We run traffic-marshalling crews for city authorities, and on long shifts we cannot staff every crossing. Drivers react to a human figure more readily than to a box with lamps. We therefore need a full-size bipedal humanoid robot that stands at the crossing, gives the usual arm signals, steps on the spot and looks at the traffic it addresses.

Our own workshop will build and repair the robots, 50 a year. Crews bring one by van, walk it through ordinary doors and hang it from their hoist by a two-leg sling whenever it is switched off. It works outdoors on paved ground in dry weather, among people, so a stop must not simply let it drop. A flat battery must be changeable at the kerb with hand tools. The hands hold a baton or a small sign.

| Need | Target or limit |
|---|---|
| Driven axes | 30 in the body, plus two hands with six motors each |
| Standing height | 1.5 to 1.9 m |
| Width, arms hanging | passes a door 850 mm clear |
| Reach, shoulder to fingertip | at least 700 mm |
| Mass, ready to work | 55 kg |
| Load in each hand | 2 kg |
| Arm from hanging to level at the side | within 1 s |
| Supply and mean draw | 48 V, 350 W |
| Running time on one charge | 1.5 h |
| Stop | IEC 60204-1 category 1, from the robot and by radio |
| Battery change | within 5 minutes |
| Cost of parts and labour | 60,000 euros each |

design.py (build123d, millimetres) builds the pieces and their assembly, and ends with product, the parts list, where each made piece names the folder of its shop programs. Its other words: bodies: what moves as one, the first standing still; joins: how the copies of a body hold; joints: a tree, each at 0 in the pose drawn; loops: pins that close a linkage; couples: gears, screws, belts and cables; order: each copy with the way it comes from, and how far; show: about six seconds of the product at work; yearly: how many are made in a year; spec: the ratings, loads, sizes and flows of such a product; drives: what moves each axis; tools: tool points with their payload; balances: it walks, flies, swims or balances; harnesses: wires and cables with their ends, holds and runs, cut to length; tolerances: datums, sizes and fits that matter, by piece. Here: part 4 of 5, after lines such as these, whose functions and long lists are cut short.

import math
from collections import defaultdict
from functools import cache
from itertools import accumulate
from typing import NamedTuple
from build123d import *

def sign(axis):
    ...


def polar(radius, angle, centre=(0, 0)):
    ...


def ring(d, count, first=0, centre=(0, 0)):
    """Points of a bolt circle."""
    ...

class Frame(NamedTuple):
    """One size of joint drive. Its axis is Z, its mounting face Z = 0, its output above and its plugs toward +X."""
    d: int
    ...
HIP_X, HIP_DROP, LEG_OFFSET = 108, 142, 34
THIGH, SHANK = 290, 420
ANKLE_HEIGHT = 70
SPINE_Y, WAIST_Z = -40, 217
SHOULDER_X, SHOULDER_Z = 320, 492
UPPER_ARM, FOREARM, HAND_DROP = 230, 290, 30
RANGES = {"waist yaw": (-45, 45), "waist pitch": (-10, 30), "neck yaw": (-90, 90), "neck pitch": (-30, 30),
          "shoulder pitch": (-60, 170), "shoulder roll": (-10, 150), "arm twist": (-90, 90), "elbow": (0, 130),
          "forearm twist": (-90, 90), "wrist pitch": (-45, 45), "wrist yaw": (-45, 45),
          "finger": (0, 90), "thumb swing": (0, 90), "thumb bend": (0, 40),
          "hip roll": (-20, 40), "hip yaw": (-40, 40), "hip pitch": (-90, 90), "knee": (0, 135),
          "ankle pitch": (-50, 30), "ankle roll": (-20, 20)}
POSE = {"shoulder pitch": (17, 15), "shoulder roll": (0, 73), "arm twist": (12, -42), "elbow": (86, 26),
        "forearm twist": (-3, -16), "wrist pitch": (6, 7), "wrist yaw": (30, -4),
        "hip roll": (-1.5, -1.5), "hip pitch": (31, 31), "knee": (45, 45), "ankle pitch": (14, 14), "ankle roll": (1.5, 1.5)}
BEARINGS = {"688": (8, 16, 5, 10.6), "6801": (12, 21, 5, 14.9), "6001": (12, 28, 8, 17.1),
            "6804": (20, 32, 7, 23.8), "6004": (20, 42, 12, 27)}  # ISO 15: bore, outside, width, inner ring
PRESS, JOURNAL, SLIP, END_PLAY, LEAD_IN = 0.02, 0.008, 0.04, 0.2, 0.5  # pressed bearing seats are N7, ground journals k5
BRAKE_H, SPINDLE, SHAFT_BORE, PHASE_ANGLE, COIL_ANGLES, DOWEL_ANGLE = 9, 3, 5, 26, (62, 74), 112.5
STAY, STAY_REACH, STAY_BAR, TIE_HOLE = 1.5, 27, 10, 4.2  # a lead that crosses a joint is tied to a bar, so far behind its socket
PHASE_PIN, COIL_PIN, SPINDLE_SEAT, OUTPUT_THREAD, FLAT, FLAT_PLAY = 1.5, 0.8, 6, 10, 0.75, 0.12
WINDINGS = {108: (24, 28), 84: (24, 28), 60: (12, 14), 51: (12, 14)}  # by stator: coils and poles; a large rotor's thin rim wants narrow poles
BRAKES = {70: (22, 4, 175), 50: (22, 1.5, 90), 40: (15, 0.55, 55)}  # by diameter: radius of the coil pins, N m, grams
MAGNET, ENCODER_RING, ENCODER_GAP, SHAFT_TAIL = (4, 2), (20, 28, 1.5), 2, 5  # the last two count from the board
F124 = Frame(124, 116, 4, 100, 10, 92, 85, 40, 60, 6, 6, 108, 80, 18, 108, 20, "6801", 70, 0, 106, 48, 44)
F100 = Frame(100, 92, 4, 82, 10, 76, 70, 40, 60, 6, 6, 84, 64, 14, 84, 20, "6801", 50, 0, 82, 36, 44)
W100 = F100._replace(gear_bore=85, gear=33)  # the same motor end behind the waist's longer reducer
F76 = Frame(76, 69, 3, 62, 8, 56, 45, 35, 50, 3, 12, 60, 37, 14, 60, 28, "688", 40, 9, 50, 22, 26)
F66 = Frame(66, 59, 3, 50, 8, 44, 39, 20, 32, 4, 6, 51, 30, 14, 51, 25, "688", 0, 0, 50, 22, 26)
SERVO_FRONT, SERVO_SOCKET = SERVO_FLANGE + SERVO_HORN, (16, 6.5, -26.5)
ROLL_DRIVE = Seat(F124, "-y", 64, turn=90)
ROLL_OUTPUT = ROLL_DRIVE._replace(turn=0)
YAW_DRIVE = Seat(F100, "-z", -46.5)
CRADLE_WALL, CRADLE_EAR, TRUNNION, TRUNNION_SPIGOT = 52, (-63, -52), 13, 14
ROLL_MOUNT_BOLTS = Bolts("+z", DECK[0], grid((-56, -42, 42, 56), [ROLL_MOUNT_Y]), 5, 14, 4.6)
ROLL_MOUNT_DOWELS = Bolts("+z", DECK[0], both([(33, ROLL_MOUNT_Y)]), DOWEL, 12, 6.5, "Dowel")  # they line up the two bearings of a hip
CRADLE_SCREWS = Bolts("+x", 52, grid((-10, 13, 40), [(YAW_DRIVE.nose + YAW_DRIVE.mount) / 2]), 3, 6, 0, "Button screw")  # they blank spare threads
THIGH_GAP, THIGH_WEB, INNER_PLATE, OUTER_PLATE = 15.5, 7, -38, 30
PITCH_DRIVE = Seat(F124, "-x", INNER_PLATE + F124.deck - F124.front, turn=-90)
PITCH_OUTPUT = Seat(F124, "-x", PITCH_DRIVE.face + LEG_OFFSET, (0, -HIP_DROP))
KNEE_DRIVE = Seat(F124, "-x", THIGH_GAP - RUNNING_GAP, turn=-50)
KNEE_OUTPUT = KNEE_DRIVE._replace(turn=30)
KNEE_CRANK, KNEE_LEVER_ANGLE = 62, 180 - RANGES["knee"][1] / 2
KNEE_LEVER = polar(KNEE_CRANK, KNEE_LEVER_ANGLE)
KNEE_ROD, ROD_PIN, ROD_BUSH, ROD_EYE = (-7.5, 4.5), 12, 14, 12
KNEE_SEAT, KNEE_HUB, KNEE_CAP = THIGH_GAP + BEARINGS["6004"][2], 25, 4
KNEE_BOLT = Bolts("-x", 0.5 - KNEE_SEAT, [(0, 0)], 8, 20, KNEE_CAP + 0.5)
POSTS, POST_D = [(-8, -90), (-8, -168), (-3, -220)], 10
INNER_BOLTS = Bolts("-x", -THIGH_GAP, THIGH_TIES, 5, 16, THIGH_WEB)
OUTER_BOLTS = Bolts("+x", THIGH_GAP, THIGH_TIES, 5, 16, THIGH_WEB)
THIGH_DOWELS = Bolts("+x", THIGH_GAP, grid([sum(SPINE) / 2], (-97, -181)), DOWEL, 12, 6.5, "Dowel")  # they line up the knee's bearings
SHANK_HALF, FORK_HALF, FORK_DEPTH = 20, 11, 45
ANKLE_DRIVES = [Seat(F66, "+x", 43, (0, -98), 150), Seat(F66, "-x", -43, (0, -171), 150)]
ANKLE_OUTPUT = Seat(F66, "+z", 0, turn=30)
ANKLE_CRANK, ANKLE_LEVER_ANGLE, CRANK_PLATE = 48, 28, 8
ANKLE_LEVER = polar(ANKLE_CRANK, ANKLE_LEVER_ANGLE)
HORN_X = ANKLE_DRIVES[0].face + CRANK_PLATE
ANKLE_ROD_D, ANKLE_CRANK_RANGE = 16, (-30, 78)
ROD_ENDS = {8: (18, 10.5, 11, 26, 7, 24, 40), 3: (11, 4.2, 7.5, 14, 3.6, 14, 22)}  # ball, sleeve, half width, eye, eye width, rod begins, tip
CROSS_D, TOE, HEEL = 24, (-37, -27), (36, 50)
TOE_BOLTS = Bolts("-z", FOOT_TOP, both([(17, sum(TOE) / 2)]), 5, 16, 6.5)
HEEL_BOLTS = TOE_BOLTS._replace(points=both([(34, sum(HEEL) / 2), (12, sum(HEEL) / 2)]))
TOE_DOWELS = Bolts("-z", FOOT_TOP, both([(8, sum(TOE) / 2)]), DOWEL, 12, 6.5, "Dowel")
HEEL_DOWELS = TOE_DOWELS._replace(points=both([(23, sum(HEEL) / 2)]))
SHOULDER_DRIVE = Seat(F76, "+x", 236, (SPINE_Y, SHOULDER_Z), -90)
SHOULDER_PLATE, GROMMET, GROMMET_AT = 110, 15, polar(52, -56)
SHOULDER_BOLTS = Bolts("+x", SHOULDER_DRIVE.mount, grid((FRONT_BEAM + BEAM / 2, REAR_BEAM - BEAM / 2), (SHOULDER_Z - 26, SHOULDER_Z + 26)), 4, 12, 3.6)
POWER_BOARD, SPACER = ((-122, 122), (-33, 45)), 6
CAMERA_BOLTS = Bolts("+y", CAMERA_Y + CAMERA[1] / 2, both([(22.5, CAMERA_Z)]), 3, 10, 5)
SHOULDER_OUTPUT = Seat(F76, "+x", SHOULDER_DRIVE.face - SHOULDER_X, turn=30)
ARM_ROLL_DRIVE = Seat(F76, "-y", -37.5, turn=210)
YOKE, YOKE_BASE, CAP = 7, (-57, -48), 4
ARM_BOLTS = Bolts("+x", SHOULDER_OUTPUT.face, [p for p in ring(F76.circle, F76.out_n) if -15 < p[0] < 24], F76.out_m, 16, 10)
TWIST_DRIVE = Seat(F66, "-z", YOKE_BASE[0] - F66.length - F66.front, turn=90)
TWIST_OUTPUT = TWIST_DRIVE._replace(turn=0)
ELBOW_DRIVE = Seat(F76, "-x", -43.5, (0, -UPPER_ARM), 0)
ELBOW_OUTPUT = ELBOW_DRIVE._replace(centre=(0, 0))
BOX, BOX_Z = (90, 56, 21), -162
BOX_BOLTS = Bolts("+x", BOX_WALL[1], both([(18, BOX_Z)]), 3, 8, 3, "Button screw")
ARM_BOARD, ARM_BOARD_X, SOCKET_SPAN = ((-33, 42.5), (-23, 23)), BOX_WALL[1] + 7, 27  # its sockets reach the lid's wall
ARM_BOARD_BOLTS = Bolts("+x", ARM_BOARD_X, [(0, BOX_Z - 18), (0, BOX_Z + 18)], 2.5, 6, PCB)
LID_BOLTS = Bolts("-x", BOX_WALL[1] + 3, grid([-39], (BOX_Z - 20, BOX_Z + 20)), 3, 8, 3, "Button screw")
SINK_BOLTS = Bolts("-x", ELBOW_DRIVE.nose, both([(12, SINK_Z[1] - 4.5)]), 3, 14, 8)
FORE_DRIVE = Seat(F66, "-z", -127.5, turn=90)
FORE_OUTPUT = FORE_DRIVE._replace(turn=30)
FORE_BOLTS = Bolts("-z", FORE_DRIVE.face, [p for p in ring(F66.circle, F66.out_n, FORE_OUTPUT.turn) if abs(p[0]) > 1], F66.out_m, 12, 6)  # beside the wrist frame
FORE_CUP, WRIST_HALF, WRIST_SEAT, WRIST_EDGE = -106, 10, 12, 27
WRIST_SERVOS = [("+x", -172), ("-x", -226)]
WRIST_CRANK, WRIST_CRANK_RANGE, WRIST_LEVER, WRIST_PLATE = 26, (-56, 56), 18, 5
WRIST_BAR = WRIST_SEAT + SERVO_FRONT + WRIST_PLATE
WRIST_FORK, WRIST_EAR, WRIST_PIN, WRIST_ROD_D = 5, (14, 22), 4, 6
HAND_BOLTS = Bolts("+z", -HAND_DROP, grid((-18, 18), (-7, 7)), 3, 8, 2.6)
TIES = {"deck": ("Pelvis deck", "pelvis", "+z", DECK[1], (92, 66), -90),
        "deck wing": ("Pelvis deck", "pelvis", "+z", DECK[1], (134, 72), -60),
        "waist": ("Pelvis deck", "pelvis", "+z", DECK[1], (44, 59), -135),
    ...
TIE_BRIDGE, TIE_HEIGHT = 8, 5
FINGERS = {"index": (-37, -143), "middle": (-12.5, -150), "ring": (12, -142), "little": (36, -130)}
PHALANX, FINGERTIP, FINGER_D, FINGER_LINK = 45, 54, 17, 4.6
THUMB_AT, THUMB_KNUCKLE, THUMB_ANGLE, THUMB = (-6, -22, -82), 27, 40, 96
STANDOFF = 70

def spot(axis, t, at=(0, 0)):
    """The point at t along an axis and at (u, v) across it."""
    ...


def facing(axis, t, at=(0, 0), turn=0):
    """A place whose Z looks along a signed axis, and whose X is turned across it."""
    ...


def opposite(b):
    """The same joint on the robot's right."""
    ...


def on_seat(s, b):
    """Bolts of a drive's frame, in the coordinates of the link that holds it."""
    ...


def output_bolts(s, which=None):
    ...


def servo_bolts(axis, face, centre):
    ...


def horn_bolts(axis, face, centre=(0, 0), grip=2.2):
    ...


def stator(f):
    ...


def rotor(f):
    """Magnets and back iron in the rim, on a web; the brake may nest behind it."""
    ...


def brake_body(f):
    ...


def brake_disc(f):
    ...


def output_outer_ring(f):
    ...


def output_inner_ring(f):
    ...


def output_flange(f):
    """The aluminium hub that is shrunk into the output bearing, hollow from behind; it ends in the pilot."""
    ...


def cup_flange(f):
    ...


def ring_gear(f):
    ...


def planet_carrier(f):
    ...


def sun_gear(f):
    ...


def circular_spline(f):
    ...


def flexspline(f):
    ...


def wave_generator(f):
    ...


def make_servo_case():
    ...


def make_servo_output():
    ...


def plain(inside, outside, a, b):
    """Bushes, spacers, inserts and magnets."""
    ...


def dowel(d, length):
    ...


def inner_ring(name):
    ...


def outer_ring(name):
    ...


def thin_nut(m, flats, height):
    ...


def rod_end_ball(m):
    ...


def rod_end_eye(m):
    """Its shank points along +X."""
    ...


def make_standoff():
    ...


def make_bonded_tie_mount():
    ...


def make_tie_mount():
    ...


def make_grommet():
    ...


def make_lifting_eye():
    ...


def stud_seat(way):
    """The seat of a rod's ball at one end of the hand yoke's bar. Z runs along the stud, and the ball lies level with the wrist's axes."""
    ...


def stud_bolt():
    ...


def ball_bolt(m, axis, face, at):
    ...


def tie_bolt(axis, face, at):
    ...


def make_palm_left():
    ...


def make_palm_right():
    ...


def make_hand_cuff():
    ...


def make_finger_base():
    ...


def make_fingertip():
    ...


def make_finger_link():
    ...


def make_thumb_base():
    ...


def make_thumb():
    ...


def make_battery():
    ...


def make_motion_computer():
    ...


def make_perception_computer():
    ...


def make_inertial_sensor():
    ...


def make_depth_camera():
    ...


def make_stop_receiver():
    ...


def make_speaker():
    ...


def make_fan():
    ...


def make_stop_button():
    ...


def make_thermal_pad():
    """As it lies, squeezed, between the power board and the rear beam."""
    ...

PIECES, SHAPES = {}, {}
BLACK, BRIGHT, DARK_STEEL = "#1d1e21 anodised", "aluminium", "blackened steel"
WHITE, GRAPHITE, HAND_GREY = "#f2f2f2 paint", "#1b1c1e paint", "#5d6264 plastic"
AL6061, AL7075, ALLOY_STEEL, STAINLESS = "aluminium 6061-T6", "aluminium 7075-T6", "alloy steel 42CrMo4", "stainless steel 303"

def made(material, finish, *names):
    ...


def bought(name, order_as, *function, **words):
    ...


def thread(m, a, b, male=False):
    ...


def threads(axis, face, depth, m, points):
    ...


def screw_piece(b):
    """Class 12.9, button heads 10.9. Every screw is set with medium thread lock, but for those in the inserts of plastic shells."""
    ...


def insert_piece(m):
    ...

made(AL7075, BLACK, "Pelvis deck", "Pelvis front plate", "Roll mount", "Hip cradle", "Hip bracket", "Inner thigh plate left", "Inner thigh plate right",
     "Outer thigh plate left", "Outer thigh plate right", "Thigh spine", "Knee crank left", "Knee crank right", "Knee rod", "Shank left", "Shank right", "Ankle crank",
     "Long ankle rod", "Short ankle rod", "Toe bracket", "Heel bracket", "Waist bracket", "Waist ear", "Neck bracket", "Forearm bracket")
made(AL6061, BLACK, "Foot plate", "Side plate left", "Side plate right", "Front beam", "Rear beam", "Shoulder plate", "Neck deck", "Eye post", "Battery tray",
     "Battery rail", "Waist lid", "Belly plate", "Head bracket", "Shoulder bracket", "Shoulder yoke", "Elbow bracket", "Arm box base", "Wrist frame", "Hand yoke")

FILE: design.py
made(AL6061, BRIGHT, "Shoulder cap", "Magnet cup")
made("aluminium 5052-H32", BLACK, "Cable stay 100", "Cable stay 76", "Cable stay 66")
made(AL7075, BRIGHT, "Wrist crank")
made(AL6061, "#55585c anodised", "Arm heat sink")
made(STAINLESS, "stainless steel", "Thigh post", "Long wrist rod", "Short wrist rod")
made(ALLOY_STEEL, DARK_STEEL, "Trunnion", "Knee pin", "Knee cap", "Ankle cross")
made("stainless steel 420", "stainless steel", "Rod pin")
made("phosphor bronze", "phosphor bronze", "Wrist cross")
made("rubber NR", "black rubber", "Sole")
made("PA12", WHITE, "Chest shell", "Flank panel left", "Flank panel right", "Rear cover left", "Rear cover right", "Battery door", "Pelvis shell", "Pelvis rear shell", "Helmet front", "Helmet back")
made("PA12", GRAPHITE, "Abdomen panel", "Shoulder surround left", "Shoulder surround right", "Fan cover left", "Fan cover right", "Collar")
made("PA12", "#0c0a0a paint", "Crown")
made("resin", "#0c0c0e plastic", "Visor")
made("PA12", "#8e9094 paint", "Arm box lid")
made("FR4", "green plastic", "Power board", "Arm board", "Servo board hip")

# Per motor end: its board, and the grams of stator and rotor
FRAMES = {F124: ("leg", 450, 165), F100: ("waist", 230, 100), F76: ("arm", 130, 58), F66: ("arm", 100, 45)}
SIZES = {F124: (124, "large"), F100: (100, "yaw"), W100: ("waist", "waist"), F76: (76, "medium"), F66: (66, "small")}  # housing, shaft
for housing, shaft in SIZES.values():
    made(AL6061, BLACK, f"Drive housing {housing}")
    made(ALLOY_STEEL, DARK_STEEL, f"Rotor shaft {shaft}")
    made(STAINLESS, "stainless steel", f"Encoder spindle {shaft}")
for f, (board, stator_g, rotor_g) in FRAMES.items():
    made(AL6061, BLACK, f"End shield {f.d}", f"Drive cover {f.d}")
    made(AL6061, BRIGHT, f"Encoder hub {f.shaft}")
    made("FR4", "green plastic", f"Servo board {board}")
    motor = "frameless brushless torque motor {}x{}, {} slots, {} poles, 48 V, with locating peg".format(f.bore, f.stack, *WINDINGS[f.bore])
    bought(f"Stator {f.bore}", motor, stator, f, material="electrical steel M270-35A", finish="copper", grams=stator_g)
    bought(f"Rotor {f.bore}", motor, rotor, f, material="steel", finish="chrome", grams=rotor_g)
# The ring has as many poles as a small rotor, and half as many as a large one; it has no field across its axis, where the output's magnet is read
bought("Encoder ring", "encoder ring magnet {}x{}x{}, 14 poles on its face".format(*ENCODER_RING), plain, *ENCODER_RING[:2], 0, ENCODER_RING[2], material="steel", finish="chrome", grams=2.7)
bought("Encoder magnet", "encoder magnet {}x{}, magnetised across".format(*MAGNET), plain, 0, MAGNET[0], 0, MAGNET[1], material="steel", finish="chrome", grams=0.2)
for f in (F124, F100, F76):
    _, torque, grams = BRAKES[f.brake]
    brake = f"spring-applied holding brake {f.brake}x{BRAKE_H}, {torque} N m, 48 V"
    bought(f"Brake {f.brake}", brake, brake_body, f, material="steel", finish="zinc steel", grams=grams, threads=threads("-z", f.shield, BRAKE_H, 2.5, f.brake_bolts.points))
    bought(f"Brake disc {f.brake}", brake, brake_disc, f, material="steel", finish=DARK_STEEL, grams=grams // 8)
for name in BEARINGS:
    bought(f"Bearing {name} inner", f"BEARING {name}", inner_ring, name)
    bought(f"Bearing {name} outer", f"BEARING {name}", outer_ring, name)
for name, grams in (("6001", (7, 15)), ("6004", (22, 47))):
    PIECES[f"Bearing {name} inner"]["grams"], PIECES[f"Bearing {name} outer"]["grams"] = grams


def motor_end(f):
    """The frame whose motor, brake, end shield, board and cover a drive takes."""
    return next(end for end in FRAMES if end.d == f.d)

class Gear(NamedTuple):
    """A reducer, and what its output gives: N m and degrees a second. The knee's linkage passes this on one to one; an ankle has two cranks."""
    frame: Frame
    kind: str
    ratio: int
    rated: int
    peak: int
    speed: int
    grams: tuple

    planetary = property(lambda g: g.ratio > 0)
    tag = property(lambda g: f"{'P' if g.planetary else 'S'}{g.frame.d}")
    parts = property(lambda g: [f"{n} {g.tag}" for n in ("Output bearing outer", "Output bearing inner", "Output flange", *(
        ("Ring gear", "Planet carrier", "Sun gear") if g.planetary else ("Circular spline", "Flexspline", "Wave generator")))])


LEG_GEAR = Gear(F124, "two-stage planetary reducer", 25, 75, 220, 500, (219, 80, 77, 154, 316, 16))
YAW_GEAR = Gear(F100, "two-stage planetary reducer", 25, 40, 120, 500, (140, 57, 52, 94, 200, 10))
ANKLE_GEAR = Gear(F66, "two-stage planetary reducer", 36, 15, 45, 400, (75, 27, 21, 37, 59, 5))
WAIST_GEAR = Gear(W100, "long-cup strain wave reducer size 25", -100, 87, 200, 180, (138, 57, 56, 230, 50, 143))
ARM_GEAR = Gear(F76, "long-cup strain wave reducer size 17", -100, 31, 70, 210, (90, 65, 28, 93, 23, 45))
TWIST_GEAR = Gear(F66, "long-cup strain wave reducer size 14", -100, 10, 36, 210, (75, 27, 22, 67, 16, 28))
for g in (LEG_GEAR, YAW_GEAR, ANKLE_GEAR, WAIST_GEAR, ARM_GEAR, TWIST_GEAR):
    f = g.frame
    functions = (output_outer_ring, output_inner_ring, *((output_flange, ring_gear, planet_carrier, sun_gear) if g.planetary else (cup_flange, circular_spline, flexspline, wave_generator)))
    for name, function, grams, finish in zip(g.parts, functions, g.grams, (DARK_STEEL, DARK_STEEL, BLACK, "steel", DARK_STEEL, "steel")):
        bought(name, f"{g.kind}, {abs(g.ratio)}:1, with sealed thin-section crossed roller bearing, {f.d} mm flange", function, f,
               material=AL7075 if name == g.parts[2] else "steel", finish=finish, grams=grams)
    PIECES[g.parts[1 if f.circle > f.race else 2]]["threads"] = threads("+z", f.front, OUTPUT_THREAD, f.out_m, ring(f.circle, f.out_n))

SERVO, SERVO_RATING = "joint actuator 44 mm, 24 V, strain wave 100:1, with encoders and CAN driver", dict(rated=5, peak=11, speed=180)
bought("Servo case", SERVO, make_servo_case, material="aluminium", finish=BLACK, grams=170)
bought("Servo output", SERVO, make_servo_output, material="steel", finish=DARK_STEEL, grams=35, threads=threads("+z", SERVO_FRONT, 7, 3, horn_bolts("+z", 0).points))
HAND = "five-finger robot hand, six 24 V lead screw actuators with encoders, CAN"
for name, function, grams, finish in (("Palm left", make_palm_left, 320, HAND_GREY), ("Palm right", make_palm_right, 320, HAND_GREY), ("Hand cuff", make_hand_cuff, 85, BLACK),
                                      ("Finger base", make_finger_base, 12, HAND_GREY), ("Fingertip", make_fingertip, 9, "#868b8c plastic"), ("Finger link", make_finger_link, 2, "steel"),
                                      ("Thumb base", make_thumb_base, 18, HAND_GREY), ("Thumb", make_thumb, 25, HAND_GREY)):
    bought(name, HAND, function, material="aluminium", finish=finish, grams=grams)
PIECES["Hand cuff"]["threads"] = threads("+z", 0, 7, HAND_BOLTS.m, HAND_BOLTS.points)
for m, grams in ((8, 18), (3, 3)):
    *_, eye, _, _, tip = ROD_ENDS[m]
    label = f"high-misalignment ball rod end M{m}, PTFE lined"
    bought(f"Rod end M{m}", label, rod_end_eye, m, material="steel", finish="steel", grams=grams, threads=[thread(m, (eye / 2 + 1, 0, 0), (tip, 0, 0), True)])
    bought(f"Rod end ball M{m}", label, rod_end_ball, m, material="steel", finish="chrome", grams=grams)
bought("Lock nut M8", "ISO4035 M8", thin_nut, 8, 13, 4)
bought("Lock nut M3", "ISO4035 M3", thin_nut, 3, 5.5, 1.5)
bought("Rod bush", "wrapped PTFE-lined bush 12x14x12, ISO 3547", plain, ROD_PIN, ROD_BUSH + 2 * PRESS, 0, KNEE_ROD[1] - KNEE_ROD[0], material="phosphor bronze", finish="phosphor bronze", grams=5)
bought("Ankle pin", "ISO2338 12x40", dowel, 12, 2 * SHANK_HALF)  # m6: about 0.015 tight in its bearings
bought("Wrist pin", "ISO2338 4x20", dowel, WRIST_PIN, 2 * WRIST_HALF)
bought("Yoke pin", "ISO2338 4x16", dowel, WRIST_PIN, 16)
bought("Board spacer", "spacer 3.2x6x6", plain, 3.2, 6, 0, SPACER, material="aluminium", finish="aluminium", grams=0.3)
bought("Standoff", f"hex standoff M4x{STANDOFF}, male-female", make_standoff, material="aluminium", finish="aluminium", grams=8,
       threads=[thread(4, (0, 0, 0), (0, 0, -6), True), thread(4, (0, 0, STANDOFF), (0, 0, STANDOFF - 10))])
bought("Tie mount", "screw-on cable tie mount 16x8", make_tie_mount, material="PA6", finish="black plastic", grams=0.4)
bought("Bonded tie mount", "adhesive cable tie mount 19x19", make_bonded_tie_mount, material="PA6", finish="black plastic", grams=0.7)
bought("Thermal pad", "self-adhesive thermal gap pad 34x46x7, 3 W/mK", make_thermal_pad, material="silicone rubber", finish="grey rubber", grams=30)
bought("Grommet", "split strain-relief grommet 15x4.6", make_grommet, material="rubber EPDM", finish="black rubber", grams=2)
bought("Lifting eye", "eye bolt DIN 580 M8", make_lifting_eye, material="stainless steel 304", finish="stainless steel", grams=55, threads=[thread(8, (0, 0, 0), (0, 0, -13), True)])
bought("Battery", "lithium-ion battery pack 48 V 13.5 Ah 650 Wh with BMS protection, thermistor, fuse, precharge, on switch and charging socket", make_battery, material="ABS", finish="#2a2d33 plastic", grams=3700)
bought("Motion computer", "fanless embedded computer 12 V 25 W with CAN and radio", make_motion_computer, material="aluminium", finish="#3a3d42 paint", grams=480)
bought("Perception computer", "embedded GPU computer 12 V 30 W", make_perception_computer, material="aluminium", finish="#3a3d42 paint", grams=520)
bought("Inertial sensor", "inertial measurement unit 9-60 V, CAN", make_inertial_sensor, material="aluminium", finish="#c8611c paint", grams=25)
bought("Depth camera", "stereo depth camera, USB-C 5 V 3 W", make_depth_camera, material="aluminium", finish="#16171a paint", grams=72, threads=threads("+y", CAMERA_BOLTS.face, 6, 3, CAMERA_BOLTS.points))
bought("Stop receiver", "wireless emergency stop receiver 12 V 1 W, two relay contacts that open and latch on a stop or a lost link", make_stop_receiver, material="ABS", finish="#d8b020 plastic", grams=45)
bought("Speaker", "boxed loudspeaker 48 mm, 4 ohm 5 W", make_speaker, material="ABS", finish="black plastic", grams=70)
bought("Fan", "fan 40x10 12 V 1 W", make_fan, material="PBT-GF30", finish="black plastic", grams=14)
bought("Stop button", "emergency stop button 22 mm, latching, two normally closed contacts, with ring nut", make_stop_button, material="PA6", finish="#c0281e plastic", grams=35)
bought("Stop button nut", PIECES["Stop button"]["bought"], plain, 22, 29, 0, 5, material="PA6", finish="black plastic", grams=2)


# ================================================================ Links, joints and the order of assembly
PLACES, BODIES, LINKS = defaultdict(list), defaultdict(list), {}
JOINS, JOINTS, LOOPS, COUPLES, DRIVES, TOOLS, GROUPS, STEPS, NODES, MOUNTS, STAYS = [], [], [], [], [], [], [], [[]], {}, {}, {}


def listed(v):
    return [round(c, 5) for c in v]


class Link:
    """A body and a frame in it. A right limb is laid out as a left one, and mirrored as it is placed."""

    def __init__(self, body, place, side=1):
        self.body, self.place, self.side = body, place, side
        LINKS.setdefault(body, self)

    def at(self, place, body=None):
        return Link(body or self.body, self.place * place, self.side)

    def point(self, p=(0, 0, 0)):
        x, y, z = (self.place * Pos(Vector(p))).position
        return Vector(self.side * x, y, z)

    def way(self, v):
        return (self.point(spot(v, sign(v)) if isinstance(v, str) else v) - self.point()).normalized()

    def local(self, p):
        return (self.place.inverse() * Pos(self.side * p.X, p.Y, p.Z)).position

    def add(self, piece, place=Location(), flip="y"):
        """Places a copy. On the right it is turned over: flip is the axis along which the piece is symmetric, or was mirrored."""
        here = self.at(place)
        x, z = (here.way("+" + a) * (self.side if a == flip else 1) for a in "xz")
        PLACES[piece].append(Plane(here.point(), x, z).location)
        BODIES[self.body].append(f"{piece}-{len(PLACES[piece])}")
        return BODIES[self.body][-1]

    def step(self, copies, way, travel):
        STEPS[-1].append({"put": copies, "from": listed(self.way(way)), "travel": travel})
        return copies

    def put(self, piece, way="+z", travel=100, place=Location(), flip="y"):
        return self.step([self.add(piece, place, flip)], way, travel)[0]

    def screw(self, *joints, then=None):
        """Screws come along their axis; in a fork they are first brought in from the side."""
        for b in joints:
            self.step([self.add(screw_piece(b), facing(b.axis, b.face + sign(b.axis) * b.grip, p)) for p in b.points], b.axis, b.length + 6)
            if then:
                self.detour(spot(b.axis, sign(b.axis) * 2 * b.length), then)

    def dowel(self, b, pressed_in):
        piece = bought(f"Dowel {b.m}x{b.length}", f"ISO2338 {b.m}x{b.length}", dowel, b.m, b.length)
        for copy in self.step([self.add(piece, facing(b.axis, b.face + sign(b.axis) * (b.grip - b.length), p)) for p in b.points], b.axis, b.length + 12):
            join(copy, pressed_in, "press")

    def detour(self, *moves):
        STEPS[-1][-1] = {"put": STEPS[-1][-1]["put"], "path": [listed(self.point(p) - self.point()) for p in moves]}

    def inserts(self, b, shell_copy):
        for copy in self.step([self.add(insert_piece(b.m), facing(b.axis, b.face, p)) for p in b.points], b.axis, 12):
            join(copy, shell_copy, "press")

    def close(self, name, way, travel):
        """Ends the group that aside() began, and puts it in."""
        GROUPS.append({"group": name, "steps": first_at_rest(STEPS.pop())})
        self.step(["@" + name], way, travel)

    def angle(self, axis_name):
        return POSE.get(axis_name, (0, 0))[self.side < 0]

    def hinge(self, name, child, axis, at=(0, 0, 0), **words):
        JOINTS.append({"name": name, "type": "hinge", "on": self.body, "moves": child.body, "at": listed(child.point(at)), "axis": listed(child.way(axis) * self.side), **words})
        return child

    def joint(self, limb, axis_name, body, at, axis):
        angle = self.angle(axis_name)
        child = self.at(Pos(at) * Rot(*spot(axis, sign(axis) * angle)), f"{limb} {body}".strip())
        return self.hinge(f"{limb} {axis_name}".strip(), child, axis, range=[end - angle for end in RANGES[axis_name]])


def aside():
    STEPS.append([])


def first_at_rest(steps):
    return [{"put": steps[0]["put"]}, *steps[1:]]


def join(a, b, how):
    JOINS.append([a, b, how])


def tie_mounts(link, limb, *names):
    for name in names:
        _, _, axis, face, at, turn = TIES[name]
        foot = link.at(facing(axis, face, at, turn))
        MOUNTS[limb, name] = (foot.put("Tie mount", "+z", 15), foot)
        link.screw(tie_bolt(axis, face, at))


def bonded_mount(link, limb, name, copy, place):
    foot = link.at(place)
    MOUNTS[limb, name] = (foot.put("Bonded tie mount", "+z", 15), foot)
    join(MOUNTS[limb, name][0], copy, "glue")


def bearing(name, housing, shaft_body, place, way="+z", travel=20):
    """Both rings of a ball bearing, placed in the frame of its housing; it comes along its own axis."""
    here = housing.at(place)
    return here.step([here.at(Location(), shaft_body).add(f"Bearing {name} inner"), here.add(f"Bearing {name} outer")], way, travel)


def fit_trunnion(name, inner, ear, outer, plate):
    """The bearing is pressed onto its trunnion on the bench; the two then slide through the plate into the ear, with no force on the drive behind it."""
    aside()
    trunnion = inner.put("Trunnion")
    rings = bearing("6804", outer, inner.body, Pos(0, 0, TRUNNION - BEARINGS["6804"][2]))
    outer.close(name + " trunnion", "+z", 30)
    join(rings[0], trunnion, "press")
    join(rings[1], plate, "glue")
    join(trunnion, ear, "glue")  # retaining compound: a press fit would crack the thin ear in time


def build_drive(name, gear, holder, seat, driven, output, covered=True, board_size=None):
    """Begins a group with the drive of a joint. Its case lies at seat in holder, its output at output in driven."""
    f, end, (housing_size, shaft_size) = gear.frame, motor_end(gear.frame), SIZES[gear.frame]
    case = holder.at(facing(seat.axis, seat.mount, seat.centre, seat.turn))
    out = driven.at(facing(output.axis, output.mount, output.centre, output.turn))
    spin = case.hinge(name + " rotor", case.at(Location(), name + " rotor"), "+z")
    width, back, land = BEARINGS[f.bearing][2], Pos(0, 0, f.web - end.web), Pos(0, 0, f.land)
    aside()
    housing = case.put(f"Drive housing {housing_size}")
    if not covered:
        case.dowel(f.base_dowels, housing)
    winding = case.put(f"Stator {f.bore}", "-z", 50, back)
    front = bearing(f.bearing, case, spin.body, Pos(0, 0, f.hub), "-z", 60)
    shaft = spin.put(f"Rotor shaft {shaft_size}", "-z", 70)
    magnets = spin.put(f"Rotor {f.bore}", "-z", 60, back)
    aside()
    shield = case.put(f"End shield {f.d}", place=back)
    rear = bearing(f.bearing, case, spin.body, Pos(0, 0, f.shield - width))
    if f.brake:
        brake, disc = case.step([case.add(f"Brake {f.brake}", back), spin.add(f"Brake disc {f.brake}", back)], "+z", 30)
        case.screw(f.brake_bolts)
        join(disc, shaft, "glue")
    case.close(name + " end shield", "-z", 45)
    hub = spin.put(f"Encoder hub {f.shaft}", "-z", 20, land)
    join(spin.put("Encoder ring", "-z", 20, land * Pos(0, 0, ENCODER_GAP)), hub, "glue")
    keeper_dowel, keeper_bolts = (b._replace(points=[(x, case.side * y) for x, y in b.points]) for b in (f.keeper_dowel, f.keeper_bolts))  # a right drive is no mirror image
    case.dowel(keeper_dowel, housing)
    outer, race, flange, annulus, carrier, sun = case.step([link.add(piece) for link, piece in zip((case, out, out, case, out, spin), gear.parts)], "+z", 50)
    case.screw(keeper_bolts)
    for a, b in ((annulus, outer), (flange, race), (carrier, flange)):
        join(a, b, "press")
    spindle = out.put(f"Encoder spindle {shaft_size}", "-z", 100)
    cup = out.put("Magnet cup", "-z", 20, land)
    join(out.put("Encoder magnet", "-z", 20, land * Pos(0, 0, ENCODER_GAP)), cup, "glue")
    board = case.put(f"Servo board {board_size or FRAMES[end][0]}", "-z", 20, land * Rot(X=180))
    case.screw(f.board_bolts)
    if covered:
        case.put(f"Drive cover {f.d}", "-z", 30, back)
    for a, b in ((front[1], housing), (rear[1], shield), (magnets, shaft), (sun, shaft), (hub, shaft), (spindle, flange), (cup, spindle), (winding, housing)):
        join(a, b, "glue")  # a press fit would let go as the drive warms
    for inner, _ in (front, rear):
        join(inner, shaft, "press")
    for pins in (winding, brake) if f.brake else (winding,):
        join(pins, board, "solder")
    joint = next(j for j in JOINTS if j["name"] == name)
    sense = round(case.way("+z").dot(Vector(joint["axis"]))) * (1 if joint["on"] == holder.body else -1)
    COUPLES.append({"follows": spin.body, "drive": name, "ratio": sense * gear.ratio, "between": [sun, carrier], "unit": True})
    DRIVES.append({"joint": name, "by": [winding, magnets], "rated": gear.rated, "peak": gear.peak, "speed": gear.speed, "brake": bool(f.brake)})
    NODES[name] = (board, case, f)


def mount_by_nose(name, gear, holder, seat, driven, output, path=None, stay=False):
    build_drive(name, gear, holder, seat, driven, output)
    f = seat.frame
    if stay:
        STAYS[name] = NODES[name][1].put(f"Cable stay {f.d}", "-z", 20, Pos(0, 0, -f.length - STAY))
    holder.screw(*(on_seat(seat, b) for b in ((f.cover_bolts._replace(points=f.cover_bolts.points[1:3]), f.stay_bolts) if stay else (f.cover_bolts,))))
    holder.close(name + " drive", spot(seat.axis, -sign(seat.axis)), 30)
    if path:
        holder.detour(*path)
    holder.screw(on_seat(seat, seat.frame.mount_bolts))


def mount_by_back(name, gear, holder, seat, driven, output):
    build_drive(name, gear, holder, seat, driven, output)
    holder.screw(on_seat(seat, seat.frame.front_bolts))
    holder.close(name + " drive", seat.axis, 40)
    holder.screw(on_seat(seat, seat.frame.rear_bolts))


def mount_by_base(name, gear, holder, seat, driven, output, board_size=None, lid=None):
    """The link takes the cover's place: seven screws and two dowels tie it to the housing."""
    build_drive(name, gear, holder, seat, driven, output, False, board_size)
    holder.screw(on_seat(seat, seat.frame.front_bolts))
    holder.close(name + " drive", seat.axis, 40)
    if lid:
        NODES[name][1].put(lid, "-z", 30)
    holder.screw(on_seat(seat, seat.frame.base_bolts))


def mount_servo(name, holder, axis, face, centre, turn, horn):
    """A bought actuator; horn is the driven link's frame at the actuator's mounting face."""
    case = holder.at(facing(axis, face, centre, turn))
    unit = case.step([case.add("Servo case"), horn.add("Servo output")], "+z", 50)
    holder.screw(servo_bolts(axis, face, centre))
    DRIVES.append({"joint": name, "by": unit, **SERVO_RATING})
    NODES[name] = (unit[0], case, None)


def crank_angle(pin_x, centre_z, radius, ball, rod):
    """The angle of a crank about X, from +Y, at which its rod reaches a ball."""
    dy, dz = ball.Y, ball.Z - centre_z
    span = math.hypot(dy, dz)
    return math.degrees(math.atan2(dz, dy) + math.acos((radius ** 2 + span ** 2 + (ball.X - pin_x) ** 2 - rod ** 2) / (2 * radius * span)))


def hang_rod(name, piece, m, crank, crank_bolt, lever, lever_bolt):
    """A push rod with a ball end on a crank and one on a lever. Its length is set by half turns of an end, and locked by the nuts."""
    _, _, half, _, _, begins, tip = ROD_ENDS[m]
    seats = [link.at(facing(b.axis, b.face + sign(b.axis) * half, b.points[0])) for link, b in ((crank, crank_bolt), (lever, lever_bolt))]
    top, bottom = (s.point() for s in seats)
    along = (bottom - top).normalized()
    across = seats[0].way("+z") - along * seats[0].way("+z").dot(along)
    rod = Link(name, Plane(top, along, across).location)
    aside()
    rod.put(piece, place=facing("+x", begins))
    for eye, seat in zip((rod, rod.at(Pos((bottom - top).length, 0, 0) * Rot(Z=180))), seats):
        aside()
        eye.step([eye.add(f"Rod end M{m}"), seat.add(f"Rod end ball M{m}")], "-x", tip)
        eye.put(f"Lock nut M{m}", "+x", tip, facing("-x", begins))
        eye.close(f"{name} end {1 + (eye is not rod)}", "-x", tip)
    seats[0].close(name, "+z", 30)
    crank.screw(crank_bolt)
    lever.screw(lever_bolt)
    JOINTS.append({"name": name, "type": "ball", "on": crank.body, "moves": name, "at": listed(top), "axis": listed(along)})
    LOOPS.append({"type": "ball", "between": [name, lever.body], "at": listed(bottom), "axis": listed(seats[1].way("+z"))})


def build_leg(pelvis, limb):
    hip = pelvis.at(Pos(HIP_X, 0, 0))
    cradle = pelvis.joint(limb, "hip roll", "hip cradle", (HIP_X, 0, 0), "-y")
    bracket = cradle.joint(limb, "hip yaw", "hip bracket", (0, 0, 0), "+z")
    thigh = bracket.joint(limb, "hip pitch", "thigh", (LEG_OFFSET, 0, -HIP_DROP), "-x")
    bend = thigh.angle("knee")
    crank = thigh.joint(limb, "knee", "knee crank", (0, 0, 0), "+x").at(Rot(X=KNEE_LEVER_ANGLE))
    rod = crank.hinge(f"{limb} knee rod", thigh.at(Pos(spot("x", 0, polar(KNEE_CRANK, KNEE_LEVER_ANGLE + bend))), f"{limb} knee rod"), "+x")
    shank = thigh.hinge(f"{limb} knee pivot", thigh.at(Pos(0, 0, -THIGH) * Rot(X=bend), f"{limb} shank"), "+x")
    LOOPS.append({"between": [rod.body, shank.body], "at": listed(shank.point((0, *KNEE_LEVER))), "axis": listed(shank.way("+x"))})
    cross = shank.joint(limb, "ankle pitch", "ankle cross", (0, 0, -SHANK), "-x")
    foot = cross.joint(limb, "ankle roll", "foot", (0, 0, 0), "-y")

    aside()
    hip.put("Roll mount", flip="x")
    mount_by_nose(f"{limb} hip roll", LEG_GEAR, hip, ROLL_DRIVE, cradle, ROLL_OUTPUT)
    cradle_copy = cradle.put("Hip cradle", "-y", 40, flip="x")
    cradle.screw(output_bolts(ROLL_OUTPUT), then=(0, 0, 100))
    cradle.screw(CRADLE_SCREWS, opposite(CRADLE_SCREWS))
    mount_by_nose(f"{limb} hip yaw", YAW_GEAR, cradle, YAW_DRIVE, bracket, YAW_DRIVE, [(0, 0, 130)], stay=True)
    bracket.put("Hip bracket", "-z", 50)
    bracket.screw(output_bolts(YAW_DRIVE))
    tie_mounts(bracket, limb, "hip tail")

    aside()
    inner = thigh.put(f"Inner thigh plate {limb}", flip="x")
    knee_rings = [bearing("6004", thigh, shank.body, facing("+x", -KNEE_SEAT, (0, -THIGH)))]
    mount_by_base(f"{limb} hip pitch", LEG_GEAR, thigh, PITCH_DRIVE, bracket, PITCH_OUTPUT, "hip")
    thigh.step([thigh.add("Thigh spine", flip="x"), *(thigh.add("Thigh post", facing("+x", -THIGH_GAP, p)) for p in POSTS)], "+x", 30)
    thigh.dowel(opposite(THIGH_DOWELS), inner)
    thigh.screw(INNER_BOLTS)
    tie_mounts(thigh, limb, "thigh")
    aside()
    outer = thigh.put(f"Outer thigh plate {limb}", flip="x")
    knee_rings.append(bearing("6004", thigh, shank.body, facing("-x", KNEE_SEAT, (0, -THIGH))))
    mount_by_nose(f"{limb} knee", LEG_GEAR, thigh, KNEE_DRIVE, crank, KNEE_OUTPUT)
    cover = [copy for copy in BODIES[thigh.body] if copy.startswith("Drive cover")][-1]
    bonded_mount(thigh, limb, "drum", cover, facing("+x", KNEE_DRIVE.rear, polar(TIE_BRIDGE, 55), -125))
    crank_copy = crank.put(f"Knee crank {limb}", "-x", 30, flip="x")
    crank.screw(output_bolts(KNEE_OUTPUT))
    aside()
    rod_copy = rod.put("Knee rod", place=Pos(0, 0, -THIGH * (limb == "right")), flip="z")
    for bush in rod.step([rod.add("Rod bush", facing("+x", KNEE_ROD[0], (0, z))) for z in (0, -THIGH)], "-x", 30):
        join(bush, rod_copy, "press")
    rod.close(f"{limb} knee rod", "-z", 40)
    join(crank.put("Rod pin", "-x", 40, facing("+x", 0, (KNEE_CRANK, 0))), crank_copy, "press")
    thigh.close(f"{limb} outer thigh", "+x", 60)
    thigh.dowel(THIGH_DOWELS, outer)
    thigh.screw(OUTER_BOLTS)
    thigh.close(f"{limb} thigh", "+x", 200)
    bracket.screw(output_bolts(PITCH_OUTPUT))

    aside()
    shank_copy = shank.put(f"Shank {limb}", flip="x")
    width = BEARINGS["6001"][2]
    cross_copy = cross.put("Ankle cross", "-z", 60, facing("+y", 0))
    ankle_pin = cross.put("Ankle pin", "+x", 60, facing("+x", -SHANK_HALF))
    join(ankle_pin, cross_copy, "press")
    rods = []
    for which, length, s in zip(("upper", "lower"), ("Long", "Short"), ANKLE_DRIVES):
        rings = bearing("6001", shank, cross.body, facing(s.axis, sign(s.axis) * (SHANK_HALF - width), (0, -SHANK)))
        join(rings[0], ankle_pin, "press")
        join(rings[1], shank_copy, "glue")
        name, x, z = f"{limb} ankle {which}", sign(s.axis) * (HORN_X + ROD_ENDS[8][2]), s.centre[1]
        angle = crank_angle(x, z, ANKLE_CRANK, shank.local(foot.point((x, *ANKLE_LEVER))), SHANK + z)
        arm = shank.hinge(name, shank.at(Pos(0, 0, z), name + " crank"), "-x", range=[angle - end for end in ANKLE_CRANK_RANGE[::-1]]).at(facing(s.axis, s.face, turn=angle))
        mount_by_nose(name, ANKLE_GEAR, shank, s, arm, ANKLE_OUTPUT, [spot("x", -sign(s.axis) * 100)])
        if which == "upper":
            cover = [copy for copy in BODIES[shank.body] if copy.startswith("Drive cover")][-1]
            bonded_mount(shank, limb, "shank", cover, facing("-x", s.rear, polar(-TIE_BRIDGE, 235, (3, z + 6)), 235))
        arm.put("Ankle crank", "+z", 30)
        arm.screw(output_bolts(ANKLE_OUTPUT))
        rods.append((name + " rod", f"{length} ankle rod", 8, arm, ball_bolt(8, "+z", CRANK_PLATE, (ANKLE_CRANK, 0)), foot, ball_bolt(8, s.axis, sign(s.axis) * HORN_X, ANKLE_LEVER)))
    for piece, axis, face in (("Toe bracket", "-y", TOE[1]), ("Heel bracket", "+y", HEEL[0])):
        rings = bearing("6001", foot, cross.body, facing(axis, face))
        join(rings[0], cross_copy, "press")
        join(rings[1], foot.put(piece, axis, 40, flip="x"), "glue")
    plate = foot.put("Foot plate", "-z", 30, flip="x")
    for b in (TOE_DOWELS, HEEL_DOWELS):
        foot.dowel(b, plate)
    foot.screw(TOE_BOLTS, HEEL_BOLTS)
    join(foot.put("Sole", "-z", 20, Pos(0, 0, -ANKLE_HEIGHT), "x"), plate, "glue")
    for words in rods:
        hang_rod(*words)
    shank.close(f"{limb} shank", "-z", 150)
    pin = shank.put("Knee pin", "+x", 80, facing("+x", 0))
    for (inner_copy, outer_copy), plate in zip(knee_rings, (inner, outer)):
        join(outer_copy, plate, "press")
    shank.put("Knee cap", "-x", 40, facing("-x", -KNEE_SEAT))
    shank.screw(KNEE_BOLT)
    join(shank.put("Rod pin", "-x", 60, facing("+x", 0, KNEE_LEVER)), shank_copy, "press")
    pelvis.close(f"{limb} leg", "-z", 60)
    hip.dowel(ROLL_MOUNT_DOWELS, "Pelvis deck-1")
    hip.screw(ROLL_MOUNT_BOLTS)
    tie_mounts(pelvis, limb, "deck", "deck wing")
    return cradle, cradle_copy


def build_hand(yoke, limb):
    """The bought hand, all in one step."""
    palm = yoke.at(Pos(0, 0, -HAND_DROP))
    parts = [palm.add("Hand cuff", flip="x"), palm.add(f"Palm {limb}", flip="x")]

    def motor(joint, fixed, moving):
        DRIVES.append({"joint": joint, "by": [fixed, moving], "rated": 1, "peak": 2, "speed": 90, "brake": True})

    for finger, at in FINGERS.items():
        name = f"{limb} {finger} finger"
        base = palm.hinge(name, palm.at(Pos(0, *at), name), "+y", range=RANGES["finger"])
        tip = base.hinge(name + " tip", base.at(Pos(0, 0, -PHALANX), name + " tip"), "+y")
        link = palm.hinge(name + " link", base.at(Location(), name + " link"), "+y", (FINGER_LINK, 2, -FINGER_LINK))
        LOOPS.append({"between": [link.body, tip.body], "at": listed(tip.point((-FINGER_LINK, 2, -FINGER_LINK))), "axis": listed(tip.way("+y"))})
        parts += [base.add("Finger base"), tip.add("Fingertip"), link.add("Finger link")]
        motor(name, parts[1], parts[-3])
    swing = palm.joint(limb, "thumb swing", "thumb base", THUMB_AT, "-z")
    thumb = swing.joint(limb, "thumb bend", "thumb", (0, -THUMB_KNUCKLE, 0), "+x")
    parts += [swing.add("Thumb base", flip="x"), thumb.add("Thumb", Rot(X=-THUMB_ANGLE), "x")]
    motor(f"{limb} thumb swing", parts[1], parts[-2])
    motor(f"{limb} thumb bend", parts[-2], parts[-1])
    palm.step(parts, "-z", 30)
    NODES[f"{limb} hand"] = (parts[0], palm, None)
    TOOLS.append({"on": parts[1], "at": listed(palm.point((-19, 0, -108))), "payload_kg": 2})

def build_arm(torso, limb):
    shoulder = torso.joint(limb, "shoulder pitch", "shoulder", (SHOULDER_DRIVE.face, SPINE_Y, SHOULDER_Z), "-x").at(Pos(-SHOULDER_OUTPUT.face, 0, 0))
    yoke = shoulder.joint(limb, "shoulder roll", "shoulder yoke", (0, 0, 0), "-y")
    upper = yoke.joint(limb, "arm twist", "upper arm", (0, 0, TWIST_DRIVE.face), "-z").at(Pos(0, 0, -TWIST_DRIVE.face))
    elbow = upper.joint(limb, "elbow", "elbow link", (0, 0, -UPPER_ARM), "-x")
    fore = elbow.joint(limb, "forearm twist", "forearm", (0, 0, FORE_DRIVE.face), "-z").at(Pos(0, 0, -FORE_DRIVE.face))
    cross = fore.joint(limb, "wrist pitch", "wrist cross", (0, 0, -FOREARM), "+x")
    hand = cross.joint(limb, "wrist yaw", "hand", (0, 0, 0), "+y")
    LINKS.update({link.body: link for link in (shoulder, upper, fore)})

    aside()
    hub = torso.at(Pos(0, SPINE_Y, SHOULDER_Z))
    join(hub.put("Shoulder plate"), hub.put("Grommet", "-x", 20, facing("+x", SHOULDER_DRIVE.mount, GROMMET_AT)), "press")
    mount_by_nose(f"{limb} shoulder pitch", ARM_GEAR, torso, SHOULDER_DRIVE, shoulder, SHOULDER_OUTPUT)
    torso.close(f"{limb} shoulder", "+x", 110)
    torso.screw(SHOULDER_BOLTS)
    yield
    shoulder.put("Shoulder bracket", "+x", 40, flip="z")
    shoulder.screw(ARM_BOLTS)
    mount_by_nose(f"{limb} shoulder roll", ARM_GEAR, shoulder, ARM_ROLL_DRIVE, yoke, ARM_ROLL_DRIVE, [(0, 100, 0)], stay=True)

    aside()
    yoke_copy = STAYS[f"{limb} arm twist"] = yoke.put("Shoulder yoke", flip="x")
    join(yoke.put("Shoulder cap", "+y", 20, facing("+y", ARM_ROLL_DRIVE.face - YOKE)), yoke_copy, "press")
    mount_by_back(f"{limb} arm twist", TWIST_GEAR, yoke, TWIST_DRIVE, upper, TWIST_OUTPUT)
    upper.put("Elbow bracket", "-z", 30)
    upper.screw(output_bolts(TWIST_OUTPUT))
    mount_by_nose(f"{limb} elbow", ARM_GEAR, upper, ELBOW_DRIVE, elbow, ELBOW_OUTPUT, [(100, 0, 0)], stay=True)
    over = Pos(0, 0, 2 * BOX_Z * (limb == "right"))
    STAYS[f"{limb} arm board"] = upper.put("Arm box base", "+x", 30, over, "z")
    upper.screw(BOX_BOLTS)
    NODES[f"{limb} arm board"] = (upper.put("Arm board", "+x", 30, facing("+x", ARM_BOARD_X, (0, BOX_Z))), upper, None)
    upper.screw(ARM_BOARD_BOLTS)
    aside()
    upper.inserts(LID_BOLTS, upper.put("Arm box lid", place=over, flip="z"))
    upper.close(f"{limb} arm box lid", "+x", 30)
    upper.screw(LID_BOLTS)

    aside()
    bonded_mount(elbow, limb, "elbow", elbow.put("Forearm bracket"), facing("+x", ELBOW_DRIVE.face, (22 - TIE_BRIDGE, -89)))
    tie_mounts(elbow, limb, "forearm")
    mount_by_nose(f"{limb} forearm twist", TWIST_GEAR, elbow, FORE_DRIVE, fore, FORE_OUTPUT, [(0, 0, 170)], stay=True)
    frame = fore.put("Wrist frame", "-z", 30)
    fore.screw(FORE_BOLTS)
    tie_mounts(fore, limb, "wrist top", "wrist")
    rods = []
    for which, length, (axis, z) in zip(("upper", "lower"), ("Long", "Short"), WRIST_SERVOS):
        name, way = f"{limb} wrist {which}", sign(axis)
        x, stud = way * (WRIST_BAR + ROD_ENDS[3][2]), hand.at(stud_seat(way))
        angle = crank_angle(x, z, WRIST_CRANK, fore.local(stud.point((0, 0, ROD_ENDS[3][2]))), FOREARM + z)
        arm = fore.hinge(name, fore.at(Pos(0, 0, z), name + " crank"), "+x", range=[end - angle for end in WRIST_CRANK_RANGE]).at(facing(axis, way * (WRIST_SEAT + SERVO_FRONT), turn=angle))
        mount_servo(name, fore, axis, way * WRIST_SEAT, (0, z), 180, arm.at(Pos(0, 0, -SERVO_FRONT)))
        arm.put("Wrist crank", "+z", 20)
        arm.screw(horn_bolts("+z", 0))
        rods.append((name + " rod", f"{length} wrist rod", 3, arm, ball_bolt(3, "+z", WRIST_PLATE, (WRIST_CRANK, 0)), stud, stud_bolt()))
    aside()
    hand_yoke = hand.put("Hand yoke", flip="x")
    tie_mounts(hand, limb, "hand")
    build_hand(hand, limb)
    hand.screw(HAND_BOLTS)
    cross.put("Wrist cross", "+z", 30)
    for pin in [hand.put("Yoke pin", axis, 30, facing(axis, sign(axis) * (WRIST_EAR[1] - 16))) for axis in ("+y", "-y")]:
        join(pin, hand_yoke, "press")
    fore.close(f"{limb} hand", "-z", 50)
    join(fore.put("Wrist pin", "+x", 40, facing("+x", -WRIST_HALF, (0, -FOREARM))), frame, "press")
    for words in rods:
        hang_rod(*words)
    elbow.close(f"{limb} forearm", "-x", 100)
    elbow.screw(output_bolts(ELBOW_OUTPUT))
    upper.put("Arm heat sink", "-x", 30)
    upper.screw(SINK_BOLTS)
    yoke.close(f"{limb} arm", "-y", 120)
    yoke.screw(output_bolts(ARM_ROLL_DRIVE))
    yield


def hang_shell(link, piece, way, travel, posts, *wells):
    """A shell with inserts in its posts."""
    aside()
    link.inserts(posts, link.put(piece, flip="x"))
    link.close(piece.lower(), way, travel)
    link.screw(posts, *wells)
